We sell drives for high-speed roll-up doors through dealers, who fit and service them. We need a new 1.5 kW geared servo motor for the door's roller; its control cabinet already exists.

1. Output: 74 N·m rated, 148 N·m peak, 184 rpm. The curtain weighs 70 kg and hangs from a 114 mm roller; its 700 N bears on the shaft 21 mm ahead of the door plate.
2. Door plate: 160 mm flange seat, 110 mm recess for a 3.5 mm spigot, four M10 bolts on a 130 mm circle at 45°, nuts on our side. Shaft: 25 k6 x 40, key 8 x 7 x 32, M10 end thread.
3. Room from the shaft's axis: 90 mm sideways and below, 120 mm above. Behind the plate: 420 mm, in any position of moving parts.
4. At most 14 kg, for one fitter on a ladder.
5. Without power it holds twice the curtain's torque. A cord frees it with 60 N at most, survives 200 N, and it holds again when let go.
6. It knows the door's position after a power cut. The cabinet gives three-phase 220 V (7 A, 14 A peak), 24 V at 1.5 A, 5 V, a 3.6 V backup cell and one RS-485 pair.
7. Dealers swap the motor without draining oil, at the servo face they stock: 130 mm square, 110 mm pilot, four M8 on 145 mm, shaft 19 x 35 with a 6 mm key. Both cables detach: power 6.5 mm thick, signals on an 8-pole M8 plug.
8. IP54. Dealers may add a cowl at the rear. A person may lean on the rear end with 250 N.
9. Ten years at 500 cycles a day, 6 s running each, with no oil change.
10. 3,000 a year at a works cost of 340 euros; tooling paid back in three years.
11. We are a gear and machining shop. We cut and harden gears but cannot grind tooth flanks, and we do not wind motors.

## Design

**1. What the door asks of the shaft**

The curtain pulls 700 N at 57 mm, which is 40 N·m. The rated 74 N·m covers that 1.85 times, and the peak leaves 108 N·m for acceleration. At 184 rpm the curtain runs at 1.1 m/s. Ten years of duty is about 3,000 running hours. Two more cases count: 250 N on top of the rear housing, 321 mm behind the plate (80 N·m at the plate), and 200 N on the cord.

**2. A fast motor and two gear stages in line**

- Direct drive fails on length. A 90 mm stator with a 50 mm stack gives 5.72 N·m, so 74 N·m needs about 650 mm of stack against 420 mm of room.
- One gear pair fails on width. A 14-tooth pinion would need a 190-tooth wheel, 237.5 mm across at module 1.25, in 180 mm.
- A worm turns the motor sideways. Motor, encoder and brake are 166 mm long, and there are 90 mm beside the axis.
- A planetary set fits, but its internal ring gear cannot be hobbed in our shop. It would have to be bought in.

So a 2,500 rpm motor drives two helical stages with a countershaft above. The ratio is 57/14 x 50/15 = 13.57. At an assumed 96 % efficiency, 5.72 N·m becomes 74.5 and 11.4 becomes 148. The second stage carries four times the first's torque and gets the larger centre distance, 42 mm against 37, so the motor sits 5 mm above the output.

**3. Teeth that nobody grinds**

The stages have module 1 with 16 mm of working face, and module 1.25 with 26 mm. Pinions of 14 and 15 teeth would be undercut, so both have positive profile shift and their wheels the same amount negative. The four gears are case-hardened 16MnCr5, with teeth cut 0.08 mm thin to leave room for distortion.

Both countershaft gears are right-handed, so their thrusts oppose: 630 N less 230 N leaves 400 N at rated torque.

The price of unground flanks is uneven contact. I estimate 970 MPa in the second stage at rated torque, and 1,250 MPa where the countershaft's slope loads the teeth most, before any distortion. Peak torque raises that by √2, to about 1,770 MPa, while case-hardened flanks last at about 1,500. This is the design's main risk. Before release, a supplier must grind and crown these flanks.

**4. Bearings between the stages**

The output shaft needs a second support, but the input pinion sits almost in line behind it. A bearing bridge therefore crosses the case between the stages. With 61.5 mm between bearing centres, the curtain puts 700 x 112/61.5 = 1.27 kN on the front 6205. Gear forces add at most 1.25 kN at rated torque, and at 2.5 kN a 6205 (rated 14 kN) lasts over 15,000 h.

The input shaft is hollow and takes the 19 mm motor shaft and its key. A 25 mm bearing would leave 0.2 mm of metal over the keyway. A 30 mm bearing leaves 2.7 mm, hence two 6006.

**5. Castings split where the die must open**

Volume and payback favour A380 die castings over milling from solid. The flange is a separate piece: cast with the case, the 10.5 mm gap that the door's nuts need would be an undercut. Six M8 screws on a 75 mm circle join them.

The case and input cover meet metal to metal on a land inside the gasket. The gasket's squeeze and the countershaft's end play then don't depend on tightening.

**6. A motor that leaves the oil behind**

Stator and rotor are bought as a kit, since we do not wind. They sit in an extruded 6063 body between two shields, held by four M5 tie screws. The front shield carries the standard servo face, and a die-cast adapter joins it to the gearbox. The front bearing sits 3 mm behind that face, so that the shaft ends the stocked 35 mm ahead of it. With the bearing 5 mm farther forward the motor would be that much shorter, but its shaft would end at 40 mm. The input shaft keeps its own bearings and seal in the gearbox, so the motor slides out dry.

**7. Holding the curtain and letting it go**

At the output, a brake with the same margin would need 122 N·m; on the motor shaft it needs 9. Six springs of 79 N press a two-faced disc of 27 mm mean radius: 474 x 0.35 x 2 x 0.027 = 9 N·m. A 24 V coil (1.25 A) releases it. It holds only through the gears, so a broken tooth would drop the curtain. The roller must get a safety catch that locks it on overspeed; its size and cost have to be worked out.

For the cord, a yoke pulls the armature back on a 10 mm arm, with the cord 104.5 mm from the pivot. Springs at full lift need 500 x 10/104.5 = 48 N. Return springs bring the yoke back. The curtain must be let down in short pulls, or it outruns the motor's speed and the catch locks the roller.

**8. Counting turns beside a shaft that goes on**

The shaft continues to the brake, so a sensor on its end has no place. A ring magnet is read from the side by a ring-shaped board, which counts turns on the cabinet's cell during a power cut and answers on the RS-485 pair. The 6 mm steel armature stands between the brake's coil and the sensor.

**9. Two cables on one side**

The power cable ends in a plug inside an insulating hood, which comes off with it. A second, cast cover holds the M8 socket and joins the brake's lead. The encoder's leads lie in a slack loop so that this cover can lift.

**Making**

- Die casting, A380: nine pieces, with draft, and with stock on the faces that are machined.
- Gears: turned, hobbed, case-hardened, ground on seats only.
- Output and input shafts: 42CrMo4, turned, hardened, ground. Motor shaft: C45.
- Brake body: turned mild steel, because it carries the magnet's flux. Armature and friction plate: laser-cut mild steel.
- Release yoke: cast 42CrMo4, tempered.
- Power hood: moulded PA6-GF30 V0. Gaskets: die-cut NBR.
- Bought: motor kit, bearings, seals, brake coil and disc, magnet, connectors.

**Assembly and service**

1. Fit the countershaft's front bearing, then the output shaft from the front, its wheel and the bridge from behind.
2. Wind in the countershaft; close the gasket and cover on two dowels.
3. Wind in the input shaft; fit the seals; fill with 0.5 litre of oil and close the plugs; fit adapter and flange.
4. Build the motor: stator, rotor with front shield, rear shield, encoder, housing, brake, covers.
5. Slide the motor into the input shaft and tighten four M8 bolts.

First let the curtain down until the roller stays still with the cord pulled, since the curtain of a closed door still hangs on the brake. Four bolts free the motor. Under the cowl, four M4 screws and the plug of its lead free the brake, whose disc is changed when its gap has grown from 0.2 to 0.5 mm.

**Check against the brief**

- Output: missed at peak torque. Motor and ratio give 74.5 and 148 N·m at 184 rpm if 96 % efficiency holds, which has to be measured; below 95.7 % the motor needs a longer stack. Teeth at peak torque: missed with hobbed flanks, at 1,770 MPa against 1,500; to be tested once these are changed.
- Door plate and shaft: met. Flange 160 mm, spigot 110 x 3.5, slots at 45° on 130, 10.5 mm of room for 8.4 mm nuts; shaft 25 k6 x 40, key 8 x 7 x 32, thread M10.
- Room: met without the cowl. 80 mm sideways and below (of 90), 106 above (of 120), 382 behind with the lever pulled (of 420).
- Mass: met by estimate, 12 kg, which leaves 2 kg for the cowl.
- Holding: met at a friction of 0.35, and down to 0.25 at the wear limit. 122 N·m new and 115 at the wear limit, against 80.
- Cord: the 60 N limit isn't shown yet, with 48 N before friction. Friction and the cowl's seal round the rod must stay within the other 12 N, which is to be tested. At 200 N the rod's thread root sees 200 x 56.5/22 = 510 MPa, against a yield of 900 for tempered 42CrMo4; the yoke is to be tested. Let go, the springs close the brake, and the pull washers clear its armature by 0.7 mm even when worn.
- Position after a power cut: to be tested.
- Cabinet supply: met at rated load, 7 A for the motor and 1.25 A for the brake. The motor's connector is rated at 10 A, so its heating under the 14 A peaks is to be tested.
- Detachable cables: met without the cowl, which must leave the signal plug within reach.
- Motor swap: met. The gearbox takes the stocked shaft and any that ends up to 42 mm ahead of the face. Our own motor has the stocked size, with 35 mm of 19 mm shaft ahead of the face.
- IP54: to be tested for gearbox, motor and encoder. The brake is open and misses it without the cowl, for which four threaded ears are provided. Every drive must therefore leave the works with a cowl, closed round the release rod and the signal cable. Its strength under the 250 N, its room and its cost have to be worked out.
- Leaning load: met at the bolted joints, where the worst adds 75,500 x 37.5/(2 x 37.5² + 4 x 16.4²) = 730 N to the most loaded M8 flange screw, whose class 8.8 thread bears 21 kN. At the end of a cowl that fills the 420 mm of room, the same load adds 730 x (420 - 19)/(321 - 19) = 970 N, which the screw also bears. The castings are to be tested.
- Life: to be tested, on one filling of oil. I estimate 3,400 h for the front input bearing at full rated torque and 23,000 h under the curtain; the tooth flanks are less certain. The case has no breather, so warm oil also loads the seals: its pressure has to be worked out, and a breather added if they don't bear it.
- Cost and payback: not costed. The 340 euros and the tooling's three years have to be worked out, cowl and flank grinding included. Hobbed gears, ball bearings, die castings and the bought motor kit serve them.

The model that follows still lacks the catch and the cowl. Both hold up its release, for safety and weather, as do the second stage's flanks.

design.py (build123d, millimetres) builds the pieces and their assembly, and ends with product, the parts list, where each made piece names the folder of its shop programs. Its other words: bodies: what moves as one, the first standing still; joins: how the copies of a body hold; joints: a tree, each at 0 in the pose drawn; holds_by: the pair that keeps a setting, or hand, or load; stops: copies that meet at the end of a range; loops: pins that close a linkage; couples: gears, screws, belts and cables; followers: pushed along until they touch; springs: their two ends; cables: drawn only; order: each copy with the way it comes from, and how far; show: about six seconds of the product at work; stands: false if it is held, hung or bolted down; mounted: what a wall, door or bench holds; along: threaded on before the wire is fixed; part_of: the larger machine; yearly: how many are made in a year; spec: the ratings, loads, sizes and flows of such a product; drives: what moves each axis; tools: tool points with their payload. Part 1 of 3:

FILE: design.py
"""Door servo gearmotor, 1.5 kW: brake, encoder, motor, adapter, two helical stages, output flange."""
import math

from build123d import *


# Pieces are built with their axis along z, toward the output, and y up. A station (X_...) is a place
# along the product's x, from the flange's mounting face. A level is a place along a piece's own z.

# ---- Axes and stations
OUT_Z = 80  # output axis
IN_Z = 85  # motor and input axis
MID_Z = 122  # countershaft
X_NOSE = -19  # flange on case
X_BRIDGE = -85  # bridge on case
X_CASE = -129  # case on gasket
GASKET_SHEET, GASKET_T = 1, 0.8  # as cut, and squeezed by a fifth
X_COVER = X_CASE - GASKET_T
X_NECK = -173  # adapter on cover
X_MOTOR = -206  # motor on adapter
X_BODY = -224  # motor body on front shield
X_SHIELD = -295  # rear shield on motor body
X_HOUSING = -306  # encoder housing on rear shield
X_BRAKE = -321  # friction plate on encoder housing

# ---- Shop sizes
WALL = 4  # die castings
STOCK = 0.5  # on cast faces that are machined
LEAD_IN = 0.5  # chamfer of seats, spigots and shaft steps
EDGE_BREAK = 0.3  # chamfer of cut edges that a hand meets
SEAT = 0.01  # a bearing's seat: k5 on a shaft, M7 in a case; a dowel's m6
PRESS = 0.04  # a hub's seat on its shaft, ground: twice the scatter of the two
SHRINK = 0.09  # the stator in its body, which gives up 0.06 of it when hot
KEY_FIT = 0.03  # comes off a keyseat, P9
RUBBER_FIT = 0.2  # on a seal or a bush
SLIP = 0.04  # comes off a spigot or a sliding shaft
DOWEL_FLOAT, DOWEL_PLAY = 0.5, 0.03  # the slot that takes the first dowel of a pair: room each way along it, and width over the nominal
CLEARANCE = {3: 3.4, 4: 4.5, 5: 5.5, 6: 6.6, 8: 9}
PITCH = {3: 0.5, 4: 0.7, 5: 0.8, 6: 1, 7: 0.75, 8: 1.25, 10: 1.5}

# ---- Standard parts
B6201, B6301, B6203, B6204, B6205, B6006 = (12, 32, 10), (12, 37, 12), (17, 40, 12), (20, 47, 14), (25, 52, 15), (30, 55, 13)  # bore, outside, width
OUT_SEAL, IN_SEAL, BRAKE_SEAL = (30, 52, 7), (30, 55, 7), (15, 26, 7)  # DIN 3760: shaft, bore, width
KEY_8, KEY_6, KEY_5, KEY_4 = (8, 7, 32, 4, 3.3), (6, 6, 25, 3.5, 2.8), (5, 5, 16, 3, 2.3), (4, 4, 20, 2.5, 1.8)  # DIN 6885: b, h, l, t1, t2
CLIP_24, CLIP_20, CLIP_12 = (22.9, 1.2, 1.3, 4.4, 3, 2), (19, 1.2, 1.3, 4, 2.6, 2), (11.5, 1, 1.1, 3.3, 1.8, 1.7)  # DIN 471: groove, ring, slot, lug, back, eye
CLIP_47, CLIP_52, CLIP_55 = (49.5, 1.75, 1.85, 6.4, 4.4, 2.5), (55, 2, 2.15, 6.7, 4.7, 2.5), (58, 2, 2.15, 6.8, 5, 2.5)  # DIN 472, likewise
RIM_DOWEL, BRIDGE_DOWEL = (4, 10), (5, 12)  # ISO 8734: diameter, length
PIVOT_PIN, PIVOT_GRIP, PIVOT_RIDGES = (4, 16), 6, 0.04  # grooved pin: its ridges bite over that length
WAVE_D, WAVE_BORE, WAVE_T, WAVE_H = 39.6, 33.2, 0.5, 1.9  # wave washer for a 6203, at work
CAP_HEAD = {3: (5.5, 3, 2.5), 4: (7, 4, 3), 5: (8.5, 5, 4), 6: (10, 6, 5), 8: (13, 8, 6)}  # ISO 4762: head, height, socket
LOW_HEAD, BUTTON_HEAD = (13, 5, 6.7), (7.6, 2.2, 2.5)  # hexalobular M8, ISO 7380 M4
NUT = {6: (10, 5.2), 8: (13, 8)}  # across flats, height
NUT_FLANGE_D, NUT_FLANGE_T = 17.9, 1.2  # DIN 6923 M8
TAG_T, TAG_EYE = 0.3, 5.5  # solder tag M3
TAPPING_D, TAPPING_L, TAPPING_HEAD, TAPPING_POINT = 2.2, 6.5, (4.2, 1.8), 1.8  # pan head screw for plastics
LOCK_WASHER = (6, 3.2, 0.4)  # DIN 6798 A: outside, bore, thickness
ORING_BORE, ORING_CORD = 87, 1.5
PLUG_D, PLUG_PITCH, PLUG_L, PLUG_COLLAR, PLUG_RING = 10, 1, 8, 14, 1  # DIN 908 M10x1 on a copper ring

# ---- Output flange: IEC 160, spigot 110 j6, slots on a 130 circle. Level 0 is its mounting face.
FLANGE_D, FLANGE_T = 160, 8.5
FLANGE_PCD, FLANGE_SLOT = 130, 11
SPIGOT_D, SPIGOT_H, SPIGOT_BORE = 110, 3.5, 98
POCKET_IN, POCKET_OUT, POCKET_LAND, POCKET_DEPTH = 59.5, 75, 5, 4
POCKET_RIB_W, POCKET_RIB_TOP = 12, -2
DISH_FLOOR, DISH_RING_D, DISH_RING_TOP = -5, 65, -3
GUSSET_W = 5.5
FLANGE_BORE = 55
NOSE_PCD, NOSE_SCREW, NOSE_SCREW_SEAT, NOSE_SPOT = 75, 8, -6, 14
NOSE_SIDE = 26  # the four side screws lie so many degrees off the horizontal
NOSE_ANGLES = (NOSE_SIDE, 90, 180 - NOSE_SIDE, 180 + NOSE_SIDE, 270, 360 - NOSE_SIDE)
NOSE_D, NOSE_H = 60, 12  # the case's spigot
HUB_D, HUB_BOSS_D = 70, 15.5

# ---- Gear case. Level 0 is its joint face, the origin lies on the output axis.
RIM_W, RIM_H, RIM_R, RIM_Y = 122, 158, 25, 16.5
CASE_RIM_T, COVER_RIM_T = 7.5, 6
RIM_SCREW, RIM_HOLE = 6, 6.4
RIM_SCREWS = [(s * 55.5, RIM_Y + y) for s in (-1, 1) for y in (-42, 0, 42)] + [(s * 22, RIM_Y + y) for s in (-1, 1) for y in (-73, 73)]
RIM_DOWELS = [(-48.5, RIM_Y - 66), (48.5, RIM_Y + 66)]
RIM_DOWEL_DEPTH = 5
COVER_DOWEL_DEPTH = RIM_DOWEL[1] - RIM_DOWEL_DEPTH - GASKET_T + 0.5
CASE_L = X_NOSE - X_CASE
CASE_HALF, CASE_FOOT_HALF, CASE_CREASE, CASE_BOTTOM = 47.5, 45.5, -18, -47.5
CASE_TOP, CASE_LOW_TOP, CASE_STEP, CASE_R = 81.5, 66, 48, 9
CASE_DRAFT, CORE_DRAFT = 0.75, 1
RIB_W, RIB_PITCH, RIB_H, RIB_L = 4, 20, 13, 54
MID_Y = MID_Z - OUT_Z
OUT_BEARING = 92  # level of the front bearing's shoulder
MID_BEARING = 87  # level of the countershaft's front shoulder
OUT_HOLE, OUT_RELIEF = 40, 46
MID_BOSS_D, MID_RELIEF, MID_HOLLOW_D = 43, 30, 35
NOSE_TAP_DEPTH, NOSE_DRILL_DEPTH = 14, 17
BRIDGE_LEVEL = X_BRIDGE - X_CASE
BRIDGE_SCREW, BRIDGE_TAP_DEPTH, BRIDGE_DRILL_DEPTH = 6, 14, 17
BRIDGE_SCREWS = [(-37, 30), (37, 30), (-28, -37), (28, -37)]
BRIDGE_DOWELS = [(37, 39), (-19, -37)]
BRIDGE_DOWEL_DEPTH, PILLAR_D, PILLAR_PAD = 7, 11, 9
PILLARS = [(screw, next((p for p in BRIDGE_DOWELS if math.dist(p, screw) < PILLAR_D), screw)) for screw in BRIDGE_SCREWS]
PLATE_W, PLATE_L, PLATE_T, PLATE_R, PLATE_AT = 52, 30, 0.5, 2, 29  # rating plate
GASKET_BOLT_HOLE, GASKET_DOWEL_HOLE = 6.2, 4.2

# ---- Bearing bridge. Level 0 is its seat.
BRIDGE_T, BRIDGE_WEB, BRIDGE_LUG, BRIDGE_BOSS_D, BRIDGE_H = 8, 4, 11.5, 49, 16
BRIDGE_FLOAT, BRIDGE_HOLE, BRIDGE_DOWEL_HOLE = 0.5, 32, 6

# ---- Input cover. Level 0 is the gasket's seat, the origin lies on the input axis.
RISE = IN_Z - OUT_Z
COVER_W, COVER_H, COVER_R, COVER_BACK = 97, 131, 11, -27
NECK_D, NECK_END = 90, X_NECK - X_COVER
NECK_PCD, NECK_SCREW, NECK_TAP_DEPTH, NECK_DRILL_DEPTH = 75, 6, 12, 15
COVER_SPIGOT_D, COVER_SPIGOT_END = 63, -69
LAND_W = 3.5  # a land inside the gasket meets the case, and sets squeeze and end play
IN_BEARING, IN_HOLE, IN_RELIEF, IN_BOSS_D = -143.5 - X_COVER, 32, 48, 63
END_BOSS_D, END_RELIEF = 38, 26  # for the countershaft's rear bearing
END_PLAY = 0.2  # of the countershaft, set by the choice of its shim
OIL_PLUGS = [(35, 63.5), (35, -42)]  # fill and drain
PLUG_PAD_D, PLUG_PAD_H, PLUG_SPOT, PLUG_SEAT = 20, 4, 16, COVER_BACK + 0.5

# ---- Adapter: motor face 130 square, holes on a 145 circle, pilot 110. Level 0 is the motor face.
ADAPTER_W, ADAPTER_T, ADAPTER_R = 130, 12, 6
ADAPTER_L = X_NECK - X_MOTOR
ADAPTER_ROOT_D, ADAPTER_FLOOR = 96, 27
MOTOR_PCD, MOTOR_BOLT = 145, 8
PILOT_D, PILOT_H, PILOT_DEPTH = 110, 3.5, 4.5
BULGE_PCD, BULGE_D, BULGE_END, SCALLOP_D = 77, 20.5, 29, 12
FIN_W, FIN_R, FIN_END = 4, 57, 30

# ---- Gears: normal module, teeth, centre distance, profile shift of the pinion
# At rated torque the output stage's flanks bear 970 MPa, and 1250 where the countershaft's slope loads them most.
# Such flanks are ground and crowned after the quench; these are hobbed, with backlash for it
FIRST_M, FIRST_PINION, FIRST_WHEEL, FIRST_CENTRES, FIRST_SHIFT = 1, 14, 57, MID_Z - IN_Z, 0.35
SECOND_M, SECOND_PINION, SECOND_WHEEL, SECOND_CENTRES, SECOND_SHIFT = 1.25, 15, 50, MID_Z - OUT_Z, 0.4
HUB_M, HUB_TEETH = 1.5, 16  # the brake's hub
PRESSURE_ANGLE, BACKLASH = 20, 0.08
FIRST_HELIX = math.degrees(math.acos(FIRST_M * (FIRST_PINION + FIRST_WHEEL) / (2 * FIRST_CENTRES)))
SECOND_HELIX = math.degrees(math.acos(SECOND_M * (SECOND_PINION + SECOND_WHEEL) / (2 * SECOND_CENTRES)))
# module, teeth, shift, helix (right-handed is positive), face width
INPUT_GEAR = (FIRST_M, FIRST_PINION, FIRST_SHIFT, -FIRST_HELIX, 19)
FIRST_GEAR = (FIRST_M, FIRST_WHEEL, -FIRST_SHIFT, FIRST_HELIX, 16)
COUNTER_GEAR = (SECOND_M, SECOND_PINION, SECOND_SHIFT, SECOND_HELIX, 30)
OUTPUT_GEAR = (SECOND_M, SECOND_WHEEL, -SECOND_SHIFT, -SECOND_HELIX, 26)
HUB_GEAR = (HUB_M, HUB_TEETH, 0, 0, 6)  # its teeth end 1.5 before the armature, which follows the linings' wear
RATIO = FIRST_WHEEL / FIRST_PINION * SECOND_WHEEL / SECOND_PINION
X_FIRST, X_SECOND = -118, -69  # middles of the two meshes


def pitch_d(gear):
    return gear[0] * gear[1] / math.cos(math.radians(gear[3]))


def tip_d(gear):
    return pitch_d(gear) + 2 * gear[0] * (1 + gear[2])


# ---- Shafts: the level of the front end, then (diameter, length) toward the rear.
# Output shaft: 25 k6 x 40, key DIN 6885 8 x 7, end hole M10. Level 0 is its shoulder.
OUT_END, OUT_STEPS = 40, [(25, 40), (30, 22), (25 + SEAT, 22.5), (24 + PRESS, 40.5), (17 + SEAT, 12)]
OUT_KEY_AT, END_TAP, END_TAP_DEPTH, END_DRILL_DEPTH, END_SINK = 21, 10, 22, 27, 12.5
SPACER_D, SPACER_BORE, SPACER_L = 32, 25.1, 8
OUT_WHEEL_BORE, OUT_WHEEL_HUB, OUT_WHEEL_L = 24, 38, 37
X_OUT_WHEEL = X_SECOND - OUTPUT_GEAR[4] / 2  # its rear face
OUT_WHEEL_KEY_AT = X_OUT_WHEEL + OUT_WHEEL_L / 2
# Countershaft. Level 0 is the middle of its pinion. Its front journal slides into the bearing, which nothing can back.
MID_END = X_CASE + MID_BEARING - X_SECOND
MID_STEPS = [(12 - SLIP / 2, 12), (tip_d(COUNTER_GEAR), COUNTER_GEAR[4]), (17.2, 12), (24, 14), (15 + PRESS, 18.8), (12 + SEAT, 11.2)]
FIRST_WHEEL_BORE, FIRST_WHEEL_HUB, FIRST_WHEEL_L = 15, 26, 19
X_FIRST_WHEEL = X_FIRST + FIRST_GEAR[4] / 2  # its front face
MID_KEY_AT = X_FIRST_WHEEL - FIRST_WHEEL_L / 2 - X_SECOND
SHIM = (12, 18, 1)  # DIN 988
# Input pinion. Level 0 is the middle of its teeth. Its shank ends before the input shaft's bearing seat.
PINION_END, PINION_STEPS = INPUT_GEAR[4] / 2, [(tip_d(INPUT_GEAR), INPUT_GEAR[4]), (12 + PRESS, 15)]
# Input shaft. Level 0 is its front end. Its front bearing lasts 3400 h at rated torque, 23000 h under the curtain.
X_INPUT = X_FIRST + PINION_END - INPUT_GEAR[4]
INPUT_STEPS = [(28, 16), (30 + SEAT, 13), (36, 17.5), (30 + SEAT, 26)]
PINION_BORE, PINION_BORE_L = 12, 17
COUPLING_D, COUPLING_L, CHIP_ROOM_D, CHIP_ROOM_L = 19, 36, 25.4, 6
# Motor shaft. Level 0 is the motor face.
MOTOR_END = 35
MOTOR_STEPS = [(COUPLING_D - SLIP / 2, 35), (20 + SEAT, 17), (27, 5.5), (24 + PRESS, 50), (22, 10.5), (17 + SEAT, 12), (16, 6.5), (15, 14), (12 + SEAT, 25)]
MOTOR_KEY_AT = 19.5

# ---- Motor
BODY_W, BODY_FLAT, BODY_NOTCH, BODY_FLUTE = 102, 38, 2.5, 1.3  # the flutes stop short of the tie screws
BODY_L = X_BODY - X_SHIELD
GROOVES, GROOVE_W, GROOVE_DEPTH = (19, 24.5), 3, 3.5
STATOR_D, STATOR_BORE, STACK_L, END_TURNS, SLOTS, POLES, AIR_GAP = 90, 55, 50, 9, 12, 10, 0.6
END_TURN_D = 76  # the end turns are pressed to size and laced, 3 clear of shields and bosses
ROTOR_BORE, MAGNET_T, TOOTH_W, SLOT_IN, SLOT_OUT, SLOT_MOUTH = 24, 3, 7, 59, 80, 2
X_LOCK, LOCK_SCREW, LOCK_SCREW_L, LOCK_GROOVE = -269.5, 4, 6, 1  # a set screw in a groove of the stator takes its torque
TIE_PCD, TIE_SCREW = 111, 5
SHIELD_SPIGOT_H, SHIELD_ROOM_D = 4.5, 83
ORING_GROOVE_D, ORING_GROOVE_W, ORING_GROOVE_AT = 87.7, 2, 1
X_STACK = X_BODY - SHIELD_SPIGOT_H
FRONT_PLATE_T, FRONT_L, LUG_W, LUG_EDGE = 2.5, X_MOTOR - X_BODY, 17.5, 61
FRONT_BEARING, FRONT_LIP, FRONT_HOLE, FRONT_BOSS_D, FRONT_FLOOR = -3, 3.5, 40, 54, -3.5
FRONT_CLIP_LEVEL, FRONT_BOSS_END = FRONT_BEARING - B6204[2], -21  # the front bearing locates the rotor both ways
REAR_L = X_SHIELD - X_HOUSING
REAR_BEARING, REAR_HOLE, REAR_BOSS_D, REAR_WEB = 6, 31, 47, -3.5
REGISTER_D, REGISTER_H, REGISTER_DEPTH = 94, 2.5, 3.5  # centres the encoder housing
BOARD_PCD, BOARD_ANGLES, POST_D, POST_H, POST_TAP, POST_DRILL = 54, (0, 120, 240), 7, 2.5, 6, 8
SENSOR_HOLE, SENSOR_HOLE_D = (0, 37), 5  # for the thermistor's lead
HOUSING_D, HOUSING_L, CHAMBER_D, WELL_D = 100, 28, 88, 91
HOUSING_FLOOR, HOUSING_WEB = X_BRAKE - X_HOUSING, 3
EAR_W, EAR_R, EAR_T, EAR_SEAT, EAR_RECESS, EAR_EDGE = 15, 65, 8, 6.5, 10, 0.5
COWL_SCREW, COWL_LEVEL, COWL_TAP, COWL_DRILL = 3, -4, 4, 5.3  # each ear is tapped for a brake cowl
PAD_W = 36
X_LABEL, LABEL_L, LABEL_W, LABEL_T = -265, 52, 26, 0.2  # on the side away from the cable covers
SEAL_BOSS_D, SEAL_BOSS_TOP, SEAL_HOLE = 32, -6.5, 21

# ---- Cable covers. Level 0 lies on the gasket, x is the product's x.
COVER_SCREW, COVER_SCREW_Y, COVER_CBORE, COVER_WALL = 3, 12.5, 6.4, 2.5
# The power cover is the insulating hood of the motor cable's plug, and comes off with the cable.
X_BOX, BOX_REAR, BOX_FRONT, BOX_W, BOX_TOP_W, BOX_H, BOX_KNEE, BOX_SEAT = -276.5, -11.5, 13, 36, 28, 14, 7.5, 8.5
BOX_ROOM, BOX_CEILING = (-9.5, 10.5, 16), 12  # rear, front, width
OUTLET_D, OUTLET_L, OUTLET_H, OUTLET_BORE, OUTLET_DEPTH, OUTLET_THROAT = 14, 2, 6.5, 8, 3.7, 6.8
CABLE_D, CORE_D, GLAND = 6.5, 1.8, (8.4, 6.4, 3)  # the motor cable, 4 x 0.75 mm2, and its sealing ring, squeezed by a quarter
# A bar squeezes the cable's jacket to 5.2 against a rib of the hood
CLAMP_AT, CLAMP_L, CLAMP_W, CLAMP_T, CLAMP_SEAT, CLAMP_SCREW_Y = 7.9, 15.4, 4.6, 1.5, 4, 5.7
CLAMP_GAP, CLAMP_HOLE, CLAMP_PILOT, ANVIL_W, ANVIL_LEVEL = 7.2, 2.4, 1.7, 1.6, 9.2
# Power connector, three poles and earth
INSERT_L, INSERT_W, INSERT_FLANGE, INSERT_SHANK = 7.2, 15, 1.5, 5.5
POWER_SLOT_L, POWER_SLOT_W, PIN_D, PIN_L, PIN_PITCH = 13.5, 6, 1.2, 6, 3.5
X_WEDGE, WEDGE_L, WEDGE_W, WEDGE_TOP_W, WEDGE_H, WEDGE_KNEE, WEDGE_SEAT = -316, 28, 32, 13, 14.5, 2, 2.5
WEDGE_SCREWS_X = (-9, 2)
WEDGE_ROOM, WEDGE_DRAFT = (-8, 7.5, 17), 3  # rear, front, width
SOCKET_D, SOCKET_PITCH, SOCKET_L, SOCKET_TAP = 10, 0.75, 8, 9.5  # the shell's thread
SOCKET_FLANGE_D, SOCKET_FLANGE_T, SOCKET_FLATS = 12, 2, 11
MATE_D, MATE_CORE, MATE_DEPTH = 8, 5.4, 7  # mating face M8, IEC 61076-2-104
SOCKET_AT, BRAKE_LEAD_AT, BRAKE_HOLE, BRAKE_HOLE_L = (2.2, 6.5), (-6, 3.7), 5, 7.5  # (across, height); the hole passes the brake's plug
BRAKE_PLUG, BRAKE_SOCKET, BRAKE_PLUG_AT, BRAKE_PLUG_GRIP = (4, 2.8, 5), (4.6, 3.6, 6), -4.5, 3  # width, height, length
X_LEADS, X_EARTH = -282, -275
X_WINDOW, WINDOW_D, WINDOW_DEPTH, PAD_TAP, PAD_DRILL = -312.5, 10, 10, 5.5, 6.3  # the window passes the encoder's plug; the tapped holes stay blind
# Silicone sleeving where leads pass through metal: outside, bore, length. The brake's seals on its round lead.
BRAKE_LEAD_D = 2.5
SENSOR_BUSH, ENCODER_BUSH, BRAKE_BUSH = (SENSOR_HOLE_D, 2.6, 4), (WINDOW_D, 5, 7), (BRAKE_HOLE, BRAKE_LEAD_D - RUBBER_FIT, 6)

# ---- Encoder
BOARD_D, BOARD_BORE, BOARD_T, BOARD_HOLE = 62, 26.5, 1.6, 3.2
RING_MAGNET, SENSOR_R = (15, 25, 4), 17  # 35 to 100 mT at the sensor
X_BOARD = X_HOUSING - POST_H
X_MAGNET = -307.5
PLUG_REACH, PLUG_HEIGHT = 28, 2.2  # where the leads leave the board's two plugs

# ---- Brake: 9 N m at a friction of 0.35, 122 N m at the output
FRICTION_T, DISC_T, ARMATURE_T, BRAKE_GAP = 2, 6, 6, 0.2  # the armature also keeps the coil's flux from the encoder
BRAKE_D, DISC_D, LINING_BORE, LINING_T, FRICTION_BORE, ARMATURE_BORE = 86, 60, 48, 1.5, 34, 21
X_DISC = X_BRAKE - FRICTION_T
X_ARMATURE = X_DISC - DISC_T
X_POLE = X_ARMATURE - ARMATURE_T - BRAKE_GAP
BRAKE_PCD, BRAKE_ANGLES, BRAKE_SCREW, SLEEVE_D, SLEEVE_BORE, SLEEVE_PLAY = 76, (45, 135, 225, 315), 4, 7, 4.2, 0.15
SLEEVE_L = X_DISC - X_POLE  # the disc is changed when the gap has grown to 0.5
BRAKE_BOSS_D, BRAKE_BOSS_TOP, BRAKE_TAP, BRAKE_DRILL = 9, 0, 11, 12.5  # blind toward the encoder
POT_D, POT_L, POT_FLANGE, POT_BORE, POT_BORE_L, POT_EDGE = 64, 30.5, 6, 20, 14, 1.5
COIL_IN, COIL_OUT, COIL_DEPTH = 40, 56, 21
SPRING_PCD, SPRING_POCKET, SPRING_DEPTH, SPRINGS = 30, 6, 20, 6  # slim pockets leave the inner pole its iron
BRAKE_SPRING = (1.1, 5.6, 12, 26)  # wire, outside, active coils, free length: 79 N each
RETURN_SPRING = (0.5, 6, 4, 12)  # 4.6 N each
BRAKE_HUB_BORE, BRAKE_HUB_NECK, BRAKE_HUB_L = 12, 18.5, 22  # 80 MPa on its key
X_BRAKE_HUB = X_BRAKE - 0.5
LEAD_SLOT_W, LEAD_SLOT_DEPTH, BRAKE_LEAD_LEVEL = 4, 4, -2.5  # open in the pole face, so that the coil drops in with its lead
# Hand release: 50 N at the cord hole frees the disc, and it bears 200 N. The yoke's level 0 is the front of its arms.
PIVOT_Y, PIVOT_LEVEL, PIVOT_END, PIVOT_DEPTH, PIVOT_HOLE = -8, -27, 30, 19, 4.1
PULL_X, PULL_Y, PULL_BOLT, PULL_HOLE, PULL_PLAY, PULL_WASHER = 36.5, 2, 4, 6.5, 1, 0.8  # the washers clear the disc by 2
TRUNNION_D, TRUNNION_L, TRUNNION_HOLE, EYE_IN, EYE_BOLT_HOLE = 6, 8, 6.2, 32.5, 5.5  # each bolt is screwed into a pin that turns in an eye of the yoke
YOKE_GAP, YOKE_T, YOKE_TIP = 1, 3, 38
CHEEK_X, CHEEK_T, CHEEK_H, CHEEK_SLOT_W, CHEEK_SLOT_L, CHEEK_SLOT_DEPTH = 21, 4.4, 8, 5, 14, 8
YOKE_BLOCK, YOKE_BLOCK_Y, YOKE_TOP, ROD_LEVEL = 12, 33, 40, 1
YOKE_RIB_Y = 26  # the block runs down the yoke's back
X_YOKE = X_POLE - POT_L - YOKE_GAP
X_PIVOT = X_POLE + PIVOT_LEVEL
ROD_D, ROD_L, CORD_HOLE, CORD_AT = 7, 61, 3, 4.5
ROD_THREAD_L, ROD_TAP, ROD_DRILL = 7, 8.5, 10  # M7 x 0.75 on the rod's full diameter, with no neck
FORK_SLOT, FORK_TOP, FORK_BOTTOM, YOKE_WINDOW = 5.8, 7, -3, 24
RELEASE_ANGLE = 6.8

FROM_START = (Align.MIN, Align.CENTER)
ON_BASE = (Align.CENTER, Align.CENTER, Align.MIN)
UNDER_TOP = (Align.CENTER, Align.CENTER, Align.MAX)


# ---- Modelling aids

def level(z):
    return Plane.XY.offset(z)


def polar(diameter, angles):
    return [(diameter / 2 * math.cos(math.radians(a)), diameter / 2 * math.sin(math.radians(a))) for a in angles]


SIX, CORNERS = range(30, 360, 60), range(45, 360, 90)


def drafted(outline, start, end, angle, edge=0):
    """The outline raised from level start to level end, leaning in by angle, its far edge rounded."""
    way, solids = math.copysign(1, end - start), []
    for face in outline.faces():
        prism = Solid.extrude(face.moved(Location((0, 0, start))), (0, 0, end - start))
        walls = [f for f in prism.faces() if f.bounding_box().size.Z > 0.01]
        prism = prism.draft(walls, Plane((0, 0, start), z_dir=(0, 0, way)), angle)
        solids.append(prism.fillet(edge, prism.faces().sort_by(Axis.Z)[-1 if way > 0 else 0].edges()) if edge else prism)
    return solids


def disc(diameter, places=((0, 0),)):
    with BuildSketch() as sketch:
        with Locations(*places):
            Circle(diameter / 2)
    return sketch.sketch


def roots(part, z):
    """Edges at level z where a wall rises from a flat face."""
    found = []
    for face in part.faces().filter_by(Plane.XY):
        if abs(face.center().Z - z) < 0.001:
            way = face.normal_at().Z
            walls = [f for f in part.faces() if way * (f.center(CenterOf.BOUNDING_BOX).Z - z) > 0.01]
            found += set(face.edges()) & {edge for wall in walls for edge in wall.edges()}
    return found


def flats(part, plane):
    """The faces of a part that lie in a plane, the largest last."""
    return part.faces().filter_by(plane).filter_by(lambda face: abs(plane.to_local_coords(face.center()).Z) < 0.001).sort_by(SortBy.AREA)


def cored(diameter, places, mouth, floor):
    """Core pins, which lead holes that are drilled afterwards."""
    return drafted(disc(diameter, places), mouth, floor, 2)


def revolved(points):
    """A solid of revolution about z from (diameter, level) points."""
    with BuildPart() as solid:
        with BuildSketch(Plane.XZ):
            with BuildLine():
                Polyline(*[(d / 2, z) for d, z in points], close=True)
            make_face()
        revolve(axis=Axis.Z)
    return solid.part


def seat(diameter, mouth, floor, lead_in=LEAD_IN):
    """The room of a bore from its chamfered mouth to its floor."""
    way = math.copysign(1, floor - mouth)
    return revolved([(0, mouth), (diameter + 2 * lead_in, mouth), (diameter, mouth + way * lead_in), (diameter, floor), (0, floor)])


def drilled(diameter, mouth, floor, tap=None, tap_floor=None):
    """The room of a drilled hole with its 140 degree point, and of the thread in it."""
    way = math.copysign(1, floor - mouth)
    top = [(tap, mouth), (tap, tap_floor), (diameter, tap_floor)] if tap else [(diameter, mouth)]
    return revolved([(0, mouth), *top, (diameter, floor), (0, floor + way * diameter / 2 * math.tan(math.radians(20)))])


def tap_drill(thread):
    return round(thread - PITCH[thread] + 0.01, 1)


def ring(outer, inner, start, end):
    return revolved([(inner, start), (outer, start), (outer, end), (inner, end)])


def shoulders(end, steps):
    """The levels at which a shaft's steps begin and end."""
    return [end - sum(length for _, length in steps[:k]) for k in range(len(steps) + 1)]


def shaft_outline(end, steps, sharp=()):
    """(diameter, level) points from front to rear, with a lead-in on each step that isn't listed as sharp."""
    points, z = [], shoulders(end, steps)
    for k, (d, _) in enumerate(steps):
        before, after = (steps[j][0] if 0 <= j < len(steps) else 0 for j in (k - 1, k + 1))
        front, rear = (0 if k in sharp else min(LEAD_IN, max(d - other, 0) / 6) for other in (before, after))
        points += [(d - 2 * front, z[k]), (d, z[k] - front)] if front else [(d, z[k])]
        points += [(d, z[k + 1] + rear), (d - 2 * rear, z[k + 1])] if rear else [(d, z[k + 1])]
    return points


def shaft(end, steps, sharp=()):
    points = shaft_outline(end, steps, sharp)
    return revolved([(0, points[0][1]), *points, (0, points[-1][1])])


def keyseat(key, diameter, middle, side=1):
    """The room of a closed keyseat in a shaft, on its +y (1) or -y (-1) side."""
    with BuildPart() as room:
        with BuildSketch(Plane((0, side * (diameter / 2 - key[3]), middle), (0, 0, 1), (0, side, 0))):
            SlotOverall(key[2], key[0] - KEY_FIT)
        extrude(amount=key[1])
    return room.part


def keyway(key, bore, start, end):
    """The room of a hub's keyway, on its +x side."""
    with BuildPart() as room:
        with BuildSketch(level(start)):
            Rectangle(bore / 2 + key[4], key[0], align=FROM_START)
        extrude(amount=end - start)
    return room.part


def tooth_outline(gear, play=-BACKLASH):
    """The cross-section of an involute gear, with a tooth on +x."""
    module, teeth, shift, helix, _ = gear
    normal = math.radians(PRESSURE_ANGLE)
    across = math.atan(math.tan(normal) / math.cos(math.radians(helix)))
    pitch, tip = pitch_d(gear) / 2, tip_d(gear) / 2 + max(play, 0)
    base, root = pitch * math.cos(across), pitch - module * (1.25 - shift) + 3 * max(play, 0)

    def half_tooth(r):
        angle = math.acos(min(base / r, 1))
        return (math.pi / 2 + 2 * shift * math.tan(normal)) / teeth + play / (2 * pitch) + math.tan(across) - across - math.tan(angle) + angle

    start = root + 0.35 * module
    flank = [(root, half_tooth(start) + 0.15 * module / root)] + [(r, half_tooth(r)) for r in (start + (tip - start) * k / 4 for k in range(5))]
    with BuildSketch() as section:
        with BuildLine():
            for k in range(teeth):
                def at(r, a, k=k):
                    return r * math.cos(a + 2 * math.pi * k / teeth), r * math.sin(a + 2 * math.pi * k / teeth)
                Spline(*[at(r, -a) for r, a in flank])
                ThreePointArc(at(tip, -flank[-1][1]), at(tip, 0), at(*flank[-1]))
                Spline(*[at(r, a) for r, a in flank[::-1]])
                ThreePointArc(at(*flank[0]), at(root, math.pi / teeth), at(root, 2 * math.pi / teeth - flank[0][1]))
        make_face()
    return section.sketch


def lead(gear):
    """How far a tooth's helix runs in one turn."""
    return math.pi * pitch_d(gear) / math.tan(math.radians(gear[3]))


def toothed(gear, start):
    """A gear's teeth over its face width, from level start up; at that level a tooth lies on +x."""
    section = tooth_outline(gear).face().moved(Location((0, 0, start)))
    if not gear[3]:
        return Solid.extrude(section, (0, 0, gear[4]))
    return Solid.extrude_linear_with_rotation(section, (0, 0, start), (0, 0, gear[4]), 360 * gear[4] / lead(gear))


# ---- Reducer castings

NOSE_SCREWS = polar(NOSE_PCD, NOSE_ANGLES)


def flange_casting():
    front = STOCK
    with BuildPart() as flange:
        with BuildSketch(mode=Mode.PRIVATE) as plate:
            Circle(FLANGE_D / 2)
            with PolarLocations(FLANGE_PCD / 2 + FLANGE_D / 8, 4, 45):
                SlotCenterToCenter(FLANGE_D / 4, FLANGE_SLOT, mode=Mode.SUBTRACT)
            fillet([v for v in plate.vertices() if math.hypot(v.X, v.Y) > FLANGE_D / 2 - 0.1 and abs(v.Y) > 1], 1)
        add(drafted(plate.sketch, front, -FLANGE_T, 2, 1))
        with BuildSketch(mode=Mode.PRIVATE) as hub:
            Circle(HUB_D / 2)
            add(disc(HUB_BOSS_D, NOSE_SCREWS))
            fillet(hub.vertices(), 3)
        add(drafted(hub.sketch, -FLANGE_T, X_NOSE - STOCK, 1.5))
        fillet(roots(flange.part, -FLANGE_T), 1.5)
        add(drafted(disc(SPIGOT_D + 3 * STOCK), front, SPIGOT_H + STOCK, 3))
        with BuildSketch(mode=Mode.PRIVATE) as hollow:  # behind the spigot
            Circle(SPIGOT_D / 2 + 1.5)
            Circle(SPIGOT_BORE / 2 + 1, mode=Mode.SUBTRACT)
        add(drafted(hollow.sketch, -FLANGE_T, 2 - FLANGE_T, 15), mode=Mode.SUBTRACT)
        # four pockets between the slots, each crossed by a low rib
        with BuildSketch(mode=Mode.PRIVATE) as pockets:
            Circle(POCKET_OUT)
            Circle(POCKET_IN, mode=Mode.SUBTRACT)
            with PolarLocations(0, 2, 45, 180):
                Rectangle(FLANGE_D, FLANGE_SLOT + 2 * POCKET_LAND, mode=Mode.SUBTRACT)
            fillet(pockets.vertices(), 2.5)
        add(drafted(pockets.sketch, front, -POCKET_DEPTH, 5, 1), mode=Mode.SUBTRACT)
        with BuildSketch(mode=Mode.PRIVATE) as ribs:
            with PolarLocations(POCKET_IN - 2, 4):
                Rectangle(POCKET_OUT - POCKET_IN + 4, POCKET_RIB_W + 0.5, align=FROM_START)
        add(drafted(ribs.sketch, -POCKET_DEPTH, POCKET_RIB_TOP, 7, 0.5))
        # the dish inside the spigot, with a raised ring and six gussets
        add(drafted(disc(SPIGOT_BORE), SPIGOT_H + STOCK, DISH_FLOOR, 3.5, 1), mode=Mode.SUBTRACT)
        add(drafted(disc(DISH_RING_D + 1), DISH_FLOOR, DISH_RING_TOP, 10))
        with BuildPart(mode=Mode.PRIVATE) as gusset:
            for r, top in ((DISH_RING_D / 2 - 2, DISH_RING_TOP - 0.3), (SPIGOT_BORE / 2 + 1, front)):
                lean = (top - DISH_FLOOR) * math.tan(math.radians(7))
                with BuildSketch(Plane.YZ.offset(r)):
                    Polygon((-GUSSET_W / 2, DISH_FLOOR), (GUSSET_W / 2, DISH_FLOOR), (GUSSET_W / 2 - lean, top), (lean - GUSSET_W / 2, top), align=None)
            loft(ruled=True)
        with PolarLocations(0, 6):
            add(gusset.part)
        add(drafted(disc(FLANGE_BORE), DISH_RING_TOP, X_NOSE + NOSE_H, 4), mode=Mode.SUBTRACT)
        add(drafted(disc(NOSE_D - 2 * STOCK), X_NOSE - STOCK, X_NOSE + NOSE_H, 3.5), mode=Mode.SUBTRACT)
        add(cored(CLEARANCE[NOSE_SCREW] - 1, NOSE_SCREWS, X_NOSE - STOCK, NOSE_SCREW_SEAT - 1), mode=Mode.SUBTRACT)
    return flange.part


def make_output_flange():
    with BuildPart() as flange:
        add(flange_casting())
        add(revolved([(0, SPIGOT_H), (SPIGOT_D - 2 * LEAD_IN, SPIGOT_H), (SPIGOT_D, SPIGOT_H - LEAD_IN), (SPIGOT_D, 0), (FLANGE_D + 2, 0),
                      (FLANGE_D + 2, SPIGOT_H + 2), (0, SPIGOT_H + 2)]), mode=Mode.SUBTRACT)
        split(bisect_by=level(X_NOSE), keep=Keep.TOP)
        add(seat(NOSE_D, X_NOSE, X_NOSE + NOSE_H + STOCK), mode=Mode.SUBTRACT)
        with Locations(*[(x, y, 0) for x, y in NOSE_SCREWS]):
            CounterBoreHole(CLEARANCE[NOSE_SCREW] / 2, NOSE_SPOT / 2, -NOSE_SCREW_SEAT)
    return flange.part


def rim_outline(y):
    with BuildSketch() as outline:
        with Locations((0, y)):
            RectangleRounded(RIM_W, RIM_H, RIM_R)
    return outline.sketch


def case_section(top, inset=0):
    """The case across its axis at the rim: round shoulders, a step in each side and a flat foot."""
    half, foot, bottom, top = CASE_HALF - inset, CASE_FOOT_HALF - inset, CASE_BOTTOM + inset, top - inset
    with BuildSketch() as section:
        side = [(foot, bottom), (foot, CASE_CREASE - 1.5), (half, CASE_CREASE + 1.5), (half, top)]
        Polygon(*side, *[(-x, y) for x, y in side[::-1]], align=None)
        fillet(section.vertices().group_by(Axis.Y)[-1], CASE_R - inset)
        fillet(section.vertices().filter_by_position(Axis.Y, CASE_CREASE - 2, CASE_CREASE + 2), 4)
        fillet(section.vertices().group_by(Axis.Y)[0], 4 if inset else 3)
    return section.sketch


def case_room(top, end):
    """The room inside the case under that top, from the joint face to level end."""
    return drafted(case_section(top, WALL - 0.5), -STOCK, end, CORE_DRAFT, 1.5)[0]


def strip(width, start, end):
    """A round-ended strip between two points, or a disc where they are one."""
    if start == end:
        return disc(width, [start])
    with BuildSketch() as sketch:
        SlotCenterPoint(((start[0] + end[0]) / 2, (start[1] + end[1]) / 2), end, width)
    return sketch.sketch


def dowel_slot(dowels):
    """The ends of the slot at the first of two dowels. It points at the second one's round hole, so their distance may scatter."""
    slot, hole = (Vector(place) for place in dowels)
    way = (hole - slot).normalized() * DOWEL_FLOAT
    return [(end.X, end.Y) for end in (slot - way, slot + way)]


def dowel_holes(diameter, dowels):
    with BuildSketch() as holes:
        add(strip(diameter + DOWEL_PLAY, *dowel_slot(dowels)))
        add(disc(diameter, dowels[1:]))
    return holes.sketch


def pillar_pads(width):
    with BuildSketch() as pads:
        for pillar in PILLARS:
            add(strip(width, *pillar))
    return pads.sketch


def case_casting():
    floor, island = CASE_L - WALL, MID_BEARING + 1
    with BuildPart() as room:
        add(case_room(CASE_LOW_TOP + STOCK, floor))  # room for the tools that bore the countershaft's seat
        add(case_room(CASE_TOP, CASE_STEP - WALL))  # over the first wheel
        # the output bearing's boss, tied to the walls by the bosses of the flange screws
        with BuildSketch(mode=Mode.PRIVATE) as nose:
            Circle(NOSE_D / 2 + 0.5)
            add(disc(13.5, NOSE_SCREWS))
            with Locations(*[Location(place, 90 * round(angle / 90)) for place, angle in zip(NOSE_SCREWS, NOSE_ANGLES)]):
                Rectangle(20, 9, align=FROM_START)
            for ends in zip(NOSE_SCREWS, polar(NOSE_D - 8, NOSE_ANGLES)):
                add(strip(8, *ends))
        add(drafted(nose.sketch, floor, island, 2.5), mode=Mode.SUBTRACT)
        # the countershaft's boss, tied to the top
        with BuildSketch(mode=Mode.PRIVATE) as boss:
            with Locations((0, MID_Y)):
                Circle(MID_BOSS_D / 2 + 1)
                Rectangle(32, 26, align=(Align.CENTER, Align.MIN))
        add(drafted(boss.sketch, floor, MID_BEARING - B6301[2] - STOCK, 2), mode=Mode.SUBTRACT)
        # pillars along the walls carry the bridge
        with BuildSketch(mode=Mode.PRIVATE) as pillars:
            for (x, y), (x1, y1) in PILLARS:
                out = (math.copysign(12, x), 0) if y > 0 else (0, -12)
                with Locations(((x + x1 + out[0]) / 2, (y + y1 + out[1]) / 2)):
                    RectangleRounded(abs(x - x1) + abs(out[0]) + PILLAR_D + 1, abs(y - y1) + abs(out[1]) + PILLAR_D + 1, PILLAR_D / 2)
        add(drafted(pillars.sketch, floor, BRIDGE_LEVEL + 1, CORE_DRAFT), mode=Mode.SUBTRACT)
        add(drafted(pillar_pads(PILLAR_PAD), BRIDGE_LEVEL + 1, BRIDGE_LEVEL - STOCK, 8), mode=Mode.SUBTRACT)
    with BuildPart() as case:
        add(drafted(rim_outline(RIM_Y), -STOCK, CASE_RIM_T, 2, 1.5))
        with BuildPart(mode=Mode.PRIVATE) as shell:
            add(drafted(case_section(CASE_TOP), CASE_RIM_T, CASE_STEP, CASE_DRAFT, 1.5))
            add(drafted(case_section(CASE_LOW_TOP), CASE_RIM_T, CASE_L + STOCK, CASE_DRAFT, 1.5))
            fillet(roots(shell.part, CASE_STEP), 2.5)
        add(shell.part)
        fillet(roots(case.part, CASE_RIM_T), 1.5)
        foot = CASE_LOW_TOP - 1.5
        with BuildPart(mode=Mode.PRIVATE) as rib:
            with BuildSketch(mode=Mode.PRIVATE) as root:
                with Locations((0, foot)):
                    Rectangle(RIB_W + 0.8, 2 * RIB_H + 4)
            add(drafted(root.sketch, CASE_STEP - 1, CASE_STEP + RIB_L + 4, 1))
            split(bisect_by=Plane((0, foot + RIB_H + 0.5, CASE_STEP), z_dir=(0, RIB_L, RIB_H)), keep=Keep.BOTTOM)
            fillet(rib.faces().sort_by(Axis.Y)[-1].edges().sort_by(SortBy.LENGTH)[-2:], 1.2)
            split(bisect_by=Plane((0, foot - 1, 0), z_dir=(0, 1, 0)), keep=Keep.TOP)
        with GridLocations(RIB_PITCH, 0, 3, 1):
            add(rib.part)
        add(drafted(disc(NOSE_D + 3 * STOCK), CASE_L + STOCK, CASE_L + NOSE_H + STOCK, 2))
        add(room.part, mode=Mode.SUBTRACT)
        # cored seats
        add(drafted(disc(B6205[1] - STOCK), CASE_L + NOSE_H + STOCK, OUT_BEARING + STOCK, 0.8), mode=Mode.SUBTRACT)
        add(drafted(disc(OUT_RELIEF), OUT_BEARING + STOCK, OUT_BEARING - 1, 10), mode=Mode.SUBTRACT)
        add(drafted(disc(OUT_HOLE), OUT_BEARING - 1, island, 6), mode=Mode.SUBTRACT)
        add(drafted(disc(B6301[1] - STOCK, [(0, MID_Y)]), MID_BEARING - B6301[2] - STOCK, MID_BEARING - STOCK, 3), mode=Mode.SUBTRACT)
        add(drafted(disc(MID_RELIEF, [(0, MID_Y)]), MID_BEARING - STOCK, island + 1.5, 10), mode=Mode.SUBTRACT)
        # pins and pockets that keep the walls even
        add(drafted(disc(tap_drill(NOSE_SCREW) - 0.3, NOSE_SCREWS), CASE_L + STOCK, CASE_L - NOSE_DRILL_DEPTH, CORE_DRAFT), mode=Mode.SUBTRACT)
        add(cored(4.6, BRIDGE_SCREWS + BRIDGE_DOWELS, BRIDGE_LEVEL - STOCK, BRIDGE_LEVEL + BRIDGE_DRILL_DEPTH - 1), mode=Mode.SUBTRACT)
        with BuildSketch(mode=Mode.PRIVATE) as hollows:
            for pillar in PILLARS:
                add(strip(8, *[(x + math.copysign(1.5, x), y) if y > 0 else (x, y - 1.5) for x, y in pillar]))
        add(drafted(hollows.sketch, CASE_L + STOCK, BRIDGE_LEVEL + BRIDGE_DRILL_DEPTH + WALL, 1.5), mode=Mode.SUBTRACT)
        with BuildSketch(mode=Mode.PRIVATE) as hollow:
            with Locations((0, MID_Y + 0.5)):
                Circle(MID_HOLLOW_D / 2)
            Circle(NOSE_D / 2 + 2, mode=Mode.SUBTRACT)
            add(disc(12.5, [(0, NOSE_PCD / 2)]), mode=Mode.SUBTRACT)
            fillet(hollow.vertices(), 2)
        add(drafted(hollow.sketch, CASE_L + STOCK, island + 4.5, 2), mode=Mode.SUBTRACT)
    return case.part


def make_gear_case():
    top = CASE_L + NOSE_H
    with BuildPart() as case:
        add(case_casting())
        split(bisect_by=level(0), keep=Keep.TOP)
        with Locations(*[(x, y, CASE_RIM_T + 2) for x, y in RIM_SCREWS]):
            Hole(RIM_HOLE / 2, CASE_RIM_T + 2)
        with Locations(*RIM_DOWELS):
            Cylinder(RIM_DOWEL[0] / 2, RIM_DOWEL_DEPTH + 1, align=ON_BASE, mode=Mode.SUBTRACT)
        # the bridge's seat and the countershaft's front bearing
        extrude(level(BRIDGE_LEVEL) * pillar_pads(PILLAR_PAD + 1), amount=1, dir=(0, 0, -1), mode=Mode.SUBTRACT)
        with Locations(*BRIDGE_SCREWS):
            add(drilled(tap_drill(BRIDGE_SCREW), BRIDGE_LEVEL - 1, BRIDGE_LEVEL + BRIDGE_DRILL_DEPTH, BRIDGE_SCREW, BRIDGE_LEVEL + BRIDGE_TAP_DEPTH), mode=Mode.SUBTRACT)
        with Locations(*[(x, y, BRIDGE_LEVEL - 1) for x, y in BRIDGE_DOWELS]):
            Cylinder(BRIDGE_DOWEL[0] / 2, BRIDGE_DOWEL_DEPTH + 2, align=ON_BASE, mode=Mode.SUBTRACT)
        with Locations((0, MID_Y)):
            add(seat(B6301[1] - SEAT, MID_BEARING - B6301[2] - STOCK, MID_BEARING), mode=Mode.SUBTRACT)
        # the nose
        add(revolved([(0, top), (NOSE_D - SLIP - 2 * LEAD_IN, top), (NOSE_D - SLIP, top - LEAD_IN), (NOSE_D - SLIP, CASE_L), (2 * RIM_W, CASE_L),
                      (2 * RIM_W, top + 1), (0, top + 1)]), mode=Mode.SUBTRACT)
        add(seat(B6205[1], top, OUT_BEARING), mode=Mode.SUBTRACT)
        with Locations((0, 0, OUT_BEARING + B6205[2])):
            Cylinder(CLIP_52[0] / 2, CLIP_52[2], align=ON_BASE, mode=Mode.SUBTRACT)
        with Locations(*NOSE_SCREWS):
            add(drilled(tap_drill(NOSE_SCREW), CASE_L, CASE_L - NOSE_DRILL_DEPTH, NOSE_SCREW, CASE_L - NOSE_TAP_DEPTH), mode=Mode.SUBTRACT)
    return case.part


def bridge_casting():
    with BuildPart() as bridge:
        with BuildSketch(mode=Mode.PRIVATE) as web:
            (x, y), (x1, y1) = BRIDGE_SCREWS[1], BRIDGE_SCREWS[3]
            side = [(x1, y1), (x, y), (x, BRIDGE_DOWELS[0][1])]
            Polygon(*side, (x - 14, side[2][1]), (14, y), (-x, y), (-x1, y1), align=None)
            offset(amount=BRIDGE_LUG / 2)
            add(disc(28, [(0, MID_Y)]), mode=Mode.SUBTRACT)  # round the countershaft
            add(disc(16, [(0, y1 - BRIDGE_LUG / 2 - 1)]), mode=Mode.SUBTRACT)  # lets the oil through
        add(drafted(web.sketch, STOCK, -BRIDGE_WEB, 2.5))
        add(drafted(pillar_pads(BRIDGE_LUG - 0.8), -BRIDGE_WEB, -BRIDGE_T, 2.5))
        with BuildSketch(mode=Mode.PRIVATE) as ribs:
            for x, y in BRIDGE_SCREWS:
                with Locations(Location((0, 0), math.degrees(math.atan2(y, x)))):
                    Rectangle(math.hypot(x, y) - 3, WALL, align=FROM_START)
        add(drafted(ribs.sketch, -BRIDGE_WEB, 0.5 - BRIDGE_T, 3))
        add(drafted(disc(BRIDGE_BOSS_D), -BRIDGE_WEB, -BRIDGE_H, 1.5, 1.5))
        add(drafted(disc(B6203[1] - STOCK), STOCK, -B6203[2], 3), mode=Mode.SUBTRACT)
        add(drafted(disc(BRIDGE_HOLE), -B6203[2], -BRIDGE_H, 5), mode=Mode.SUBTRACT)
    return bridge.part


def make_bearing_bridge():
    with BuildPart() as bridge:
        add(bridge_casting())
        split(bisect_by=level(0), keep=Keep.BOTTOM)
        add(seat(B6203[1], 0, -B6203[2] - BRIDGE_FLOAT), mode=Mode.SUBTRACT)
        with Locations(*BRIDGE_SCREWS):
            Hole(CLEARANCE[BRIDGE_SCREW] / 2)
        extrude(dowel_holes(BRIDGE_DOWEL[0], BRIDGE_DOWELS), amount=-BRIDGE_DOWEL_HOLE, mode=Mode.SUBTRACT)
    return bridge.part


def below(points):
    """Points of the case as the cover's origin, on the input axis, has them."""
    return [(x, y - RISE) for x, y in points]


END_BEARING = X_FIRST_WHEEL - FIRST_WHEEL_L - SHIM[2] - B6201[2] - END_PLAY - X_COVER

def cover_opening(y, grow=0):
    """The mouth of the cover's room; grown, the outline of its land and of the gasket's hole."""
    with BuildSketch() as opening:
        with Locations((0, y)):
            RectangleRounded(COVER_W + 2 * (grow - WALL), COVER_H + 2 * (grow - WALL), COVER_R + grow - WALL)
    return opening.sketch


def cover_casting():
    middle, floor, boss_top, mid_y, land = RIM_Y - RISE, COVER_BACK + WALL, IN_BEARING + WALL, FIRST_CENTRES, GASKET_T + STOCK
    with BuildPart() as cover:
        add(drafted(rim_outline(middle), STOCK, -COVER_RIM_T, 2, 1.5))
        with BuildSketch(mode=Mode.PRIVATE) as body:
            with Locations((0, middle)):
                RectangleRounded(COVER_W, COVER_H, COVER_R)
        add(drafted(body.sketch, -COVER_RIM_T, COVER_BACK, 1.5, 2))
        fillet(roots(cover.part, -COVER_RIM_T), 1)
        add(drafted(disc(NECK_D + 0.8), COVER_BACK, NECK_END - STOCK, 1.5, 1))
        add(drafted(disc(COVER_SPIGOT_D + 3 * STOCK), NECK_END - STOCK, COVER_SPIGOT_END - STOCK, 1))
        # the inside
        add(drafted(cover_opening(middle, LAND_W + STOCK), STOCK, land, 10))
        add(drafted(cover_opening(middle), land, floor, 2, 1.5), mode=Mode.SUBTRACT)
        add(drafted(disc(IN_BOSS_D), floor, boss_top, 3, 1))
        add(drafted(disc(END_BOSS_D + 1.5, [(0, mid_y)]), floor, land, 2))
        add(drafted(disc(PLUG_PAD_D, OIL_PLUGS), floor, floor + PLUG_PAD_H, 5, 1))
        add(drafted(disc(B6201[1] - STOCK, [(0, mid_y)]), land, END_BEARING + STOCK, 3), mode=Mode.SUBTRACT)
        add(drafted(disc(END_RELIEF, [(0, mid_y)]), END_BEARING + STOCK, END_BEARING - 1, 8), mode=Mode.SUBTRACT)
        with BuildSketch(mode=Mode.PRIVATE) as hollow:
            add(disc(END_RELIEF - 1, [(0, mid_y)]))
            Circle(IN_BOSS_D / 2 - 0.5, mode=Mode.SUBTRACT)
            fillet(hollow.vertices(), 1.5)
        add(drafted(hollow.sketch, END_BEARING - 1, floor - 0.5, 3), mode=Mode.SUBTRACT)
        add(drafted(disc(B6006[1] - STOCK), COVER_SPIGOT_END - STOCK, IN_BEARING - STOCK, 0.75), mode=Mode.SUBTRACT)
        add(drafted(disc(IN_RELIEF), IN_BEARING - STOCK, IN_BEARING + 1, 10), mode=Mode.SUBTRACT)
        add(drafted(disc(IN_HOLE), IN_BEARING + 1, boss_top, 6), mode=Mode.SUBTRACT)
        # the neck is cored between the bosses of the adapter's screws
        with BuildSketch(mode=Mode.PRIVATE) as pockets:
            Circle(NECK_D / 2 - 3)
            Circle(COVER_SPIGOT_D / 2 + 1, mode=Mode.SUBTRACT)
            with PolarLocations(NECK_PCD / 2, 6, 30):
                Rectangle(20, 10.5, mode=Mode.SUBTRACT)
            fillet(pockets.vertices(), 1.2)
        add(drafted(pockets.sketch, NECK_END - STOCK, COVER_BACK + 1, 2), mode=Mode.SUBTRACT)
        add(drafted(disc(tap_drill(NECK_SCREW) - 0.3, polar(NECK_PCD, SIX)), NECK_END - STOCK, NECK_END + NECK_DRILL_DEPTH + 2, 1.2), mode=Mode.SUBTRACT)
    return cover.part


IN_CLIP_LEVEL = X_INPUT - sum(length for _, length in INPUT_STEPS[:3]) - B6006[2] - X_COVER


def make_input_cover():
    spigot = COVER_SPIGOT_D - SLIP
    with BuildPart() as cover:
        add(cover_casting())
        split(bisect_by=level(GASKET_T), keep=Keep.BOTTOM)
        with BuildSketch():  # the gasket's seat
            Circle(RIM_H)
            add(cover_opening(RIM_Y - RISE, LAND_W), mode=Mode.SUBTRACT)
        extrude(amount=GASKET_T, mode=Mode.SUBTRACT)
        with Locations(*below(RIM_SCREWS)):
            Hole(RIM_HOLE / 2, COVER_RIM_T + 2)
        extrude(dowel_holes(RIM_DOWEL[0], below(RIM_DOWELS)), amount=-COVER_DOWEL_DEPTH, mode=Mode.SUBTRACT)
        with Locations((0, FIRST_CENTRES)):
            add(seat(B6201[1], GASKET_T, END_BEARING), mode=Mode.SUBTRACT)
        add(revolved([(0, COVER_SPIGOT_END), (spigot - 2 * LEAD_IN, COVER_SPIGOT_END), (spigot, COVER_SPIGOT_END + LEAD_IN), (spigot, NECK_END),
                      (RIM_W, NECK_END), (RIM_W, COVER_SPIGOT_END - 1), (0, COVER_SPIGOT_END - 1)]), mode=Mode.SUBTRACT)
        add(seat(B6006[1], COVER_SPIGOT_END, IN_BEARING), mode=Mode.SUBTRACT)
        with Locations((0, 0, IN_CLIP_LEVEL)):
            Cylinder(CLIP_55[0] / 2, CLIP_55[2], align=UNDER_TOP, mode=Mode.SUBTRACT)
        with Locations(*polar(NECK_PCD, SIX)):
            add(drilled(tap_drill(NECK_SCREW), NECK_END, NECK_END + NECK_DRILL_DEPTH, NECK_SCREW, NECK_END + NECK_TAP_DEPTH), mode=Mode.SUBTRACT)
        with Locations(*[(x, y, PLUG_SEAT) for x, y in OIL_PLUGS]):
            Cylinder(PLUG_SPOT / 2, 2, align=UNDER_TOP, mode=Mode.SUBTRACT)
            Cylinder(PLUG_D / 2, WALL + PLUG_PAD_H, align=ON_BASE, mode=Mode.SUBTRACT)
    return cover.part


def adapter_casting():
    with BuildPart() as adapter:
        with BuildSketch(mode=Mode.PRIVATE) as plate:
            RectangleRounded(ADAPTER_W, ADAPTER_W, ADAPTER_R)
        add(drafted(plate.sketch, -STOCK, ADAPTER_T, 1.5, 1.5))
        add(revolved([(0, ADAPTER_T), (ADAPTER_ROOT_D, ADAPTER_T), (NECK_D, ADAPTER_L + STOCK), (0, ADAPTER_L + STOCK)]))
        fillet(roots(adapter.part, ADAPTER_T), 2)
        add(drafted(disc(BULGE_D, polar(BULGE_PCD, SIX)), ADAPTER_T, BULGE_END, 1.5, 1))
        with BuildPart(mode=Mode.PRIVATE) as fin:
            with BuildSketch(mode=Mode.PRIVATE) as root:
                with Locations((FIN_R - 6, 0)):
                    Rectangle(16, FIN_W + 0.6)
            add(drafted(root.sketch, ADAPTER_T - 2, FIN_END + 2, 1.5))
            split(bisect_by=Plane((FIN_R, 0, ADAPTER_T), z_dir=(FIN_END - ADAPTER_T, 0, FIN_R - NECK_D / 2)), keep=Keep.BOTTOM)
            slope = fin.faces().sort_by(lambda f: f.normal_at().X)[-1]
            fillet(slope.edges().sort_by(SortBy.LENGTH)[-2:], 1.4)
        with PolarLocations(0, 2):
            add(fin.part)
        # the inside
        add(revolved([(0, -STOCK), (PILOT_D - STOCK, -STOCK), (PILOT_D - 3 * STOCK, PILOT_DEPTH - STOCK), (PILOT_D - 10, PILOT_DEPTH - STOCK),
                      (PILOT_D - 12, ADAPTER_T - WALL), (ADAPTER_ROOT_D - 7, ADAPTER_T - WALL), (NECK_D - 7, ADAPTER_FLOOR),
                      (COVER_SPIGOT_D - STOCK, ADAPTER_FLOOR), (COVER_SPIGOT_D - 3 * STOCK, ADAPTER_L + STOCK), (0, ADAPTER_L + STOCK)]), mode=Mode.SUBTRACT)
        add(drafted(disc(SCALLOP_D + 1, polar(NECK_PCD, SIX)), PILOT_DEPTH, ADAPTER_FLOOR, 2), mode=Mode.SUBTRACT)
        with BuildSketch(mode=Mode.PRIVATE) as pockets:
            RectangleRounded(ADAPTER_W - 7, ADAPTER_W - 7, 3)
            Circle(PILOT_D / 2 + 3, mode=Mode.SUBTRACT)
            with PolarLocations(MOTOR_PCD / 2, 4, 45):
                Rectangle(40, 15, mode=Mode.SUBTRACT)
            with PolarLocations(ADAPTER_W / 2, 4):
                Rectangle(20, 6, mode=Mode.SUBTRACT)
            fillet(pockets.vertices(), 1.2)
        add(drafted(pockets.sketch, -STOCK, ADAPTER_T - WALL, 3.5), mode=Mode.SUBTRACT)
        add(cored(CLEARANCE[MOTOR_BOLT] - 1, polar(MOTOR_PCD, CORNERS), -STOCK, ADAPTER_T - 1.5), mode=Mode.SUBTRACT)
        add(drafted(disc(6, polar(MOTOR_PCD - 21, CORNERS) + polar(MOTOR_PCD + 21, CORNERS)), -STOCK, ADAPTER_T - WALL, 3.5), mode=Mode.SUBTRACT)
    return adapter.part


def make_adapter():
    with BuildPart() as adapter:
        add(adapter_casting())
        split(bisect_by=level(0), keep=Keep.TOP)
        split(bisect_by=level(ADAPTER_L), keep=Keep.BOTTOM)
        add(seat(PILOT_D, 0, PILOT_DEPTH), mode=Mode.SUBTRACT)
        add(seat(COVER_SPIGOT_D, ADAPTER_L, ADAPTER_FLOOR - 1), mode=Mode.SUBTRACT)
        with Locations(*polar(MOTOR_PCD, CORNERS)):
            Hole(CLEARANCE[MOTOR_BOLT] / 2)
        with Locations(*[(x, y, ADAPTER_L) for x, y in polar(NECK_PCD, SIX)]):
            Hole(CLEARANCE[NECK_SCREW] / 2, ADAPTER_L - ADAPTER_FLOOR + 1)
    return adapter.part


def case_gasket_outline():
    with BuildSketch() as gasket:
        add(rim_outline(RIM_Y))
        add(cover_opening(RIM_Y, LAND_W + 0.5), mode=Mode.SUBTRACT)
        add(disc(GASKET_BOLT_HOLE, RIM_SCREWS), mode=Mode.SUBTRACT)
        add(disc(GASKET_DOWEL_HOLE, RIM_DOWELS), mode=Mode.SUBTRACT)
    return gasket.sketch


def make_case_gasket():
    with BuildPart() as gasket:
        extrude(case_gasket_outline(), amount=GASKET_SHEET)
    return gasket.part


def make_rating_plate():
    with BuildPart() as plate:
        with BuildSketch():
            RectangleRounded(PLATE_L, PLATE_W, PLATE_R)
        extrude(amount=PLATE_T)
    return plate.part
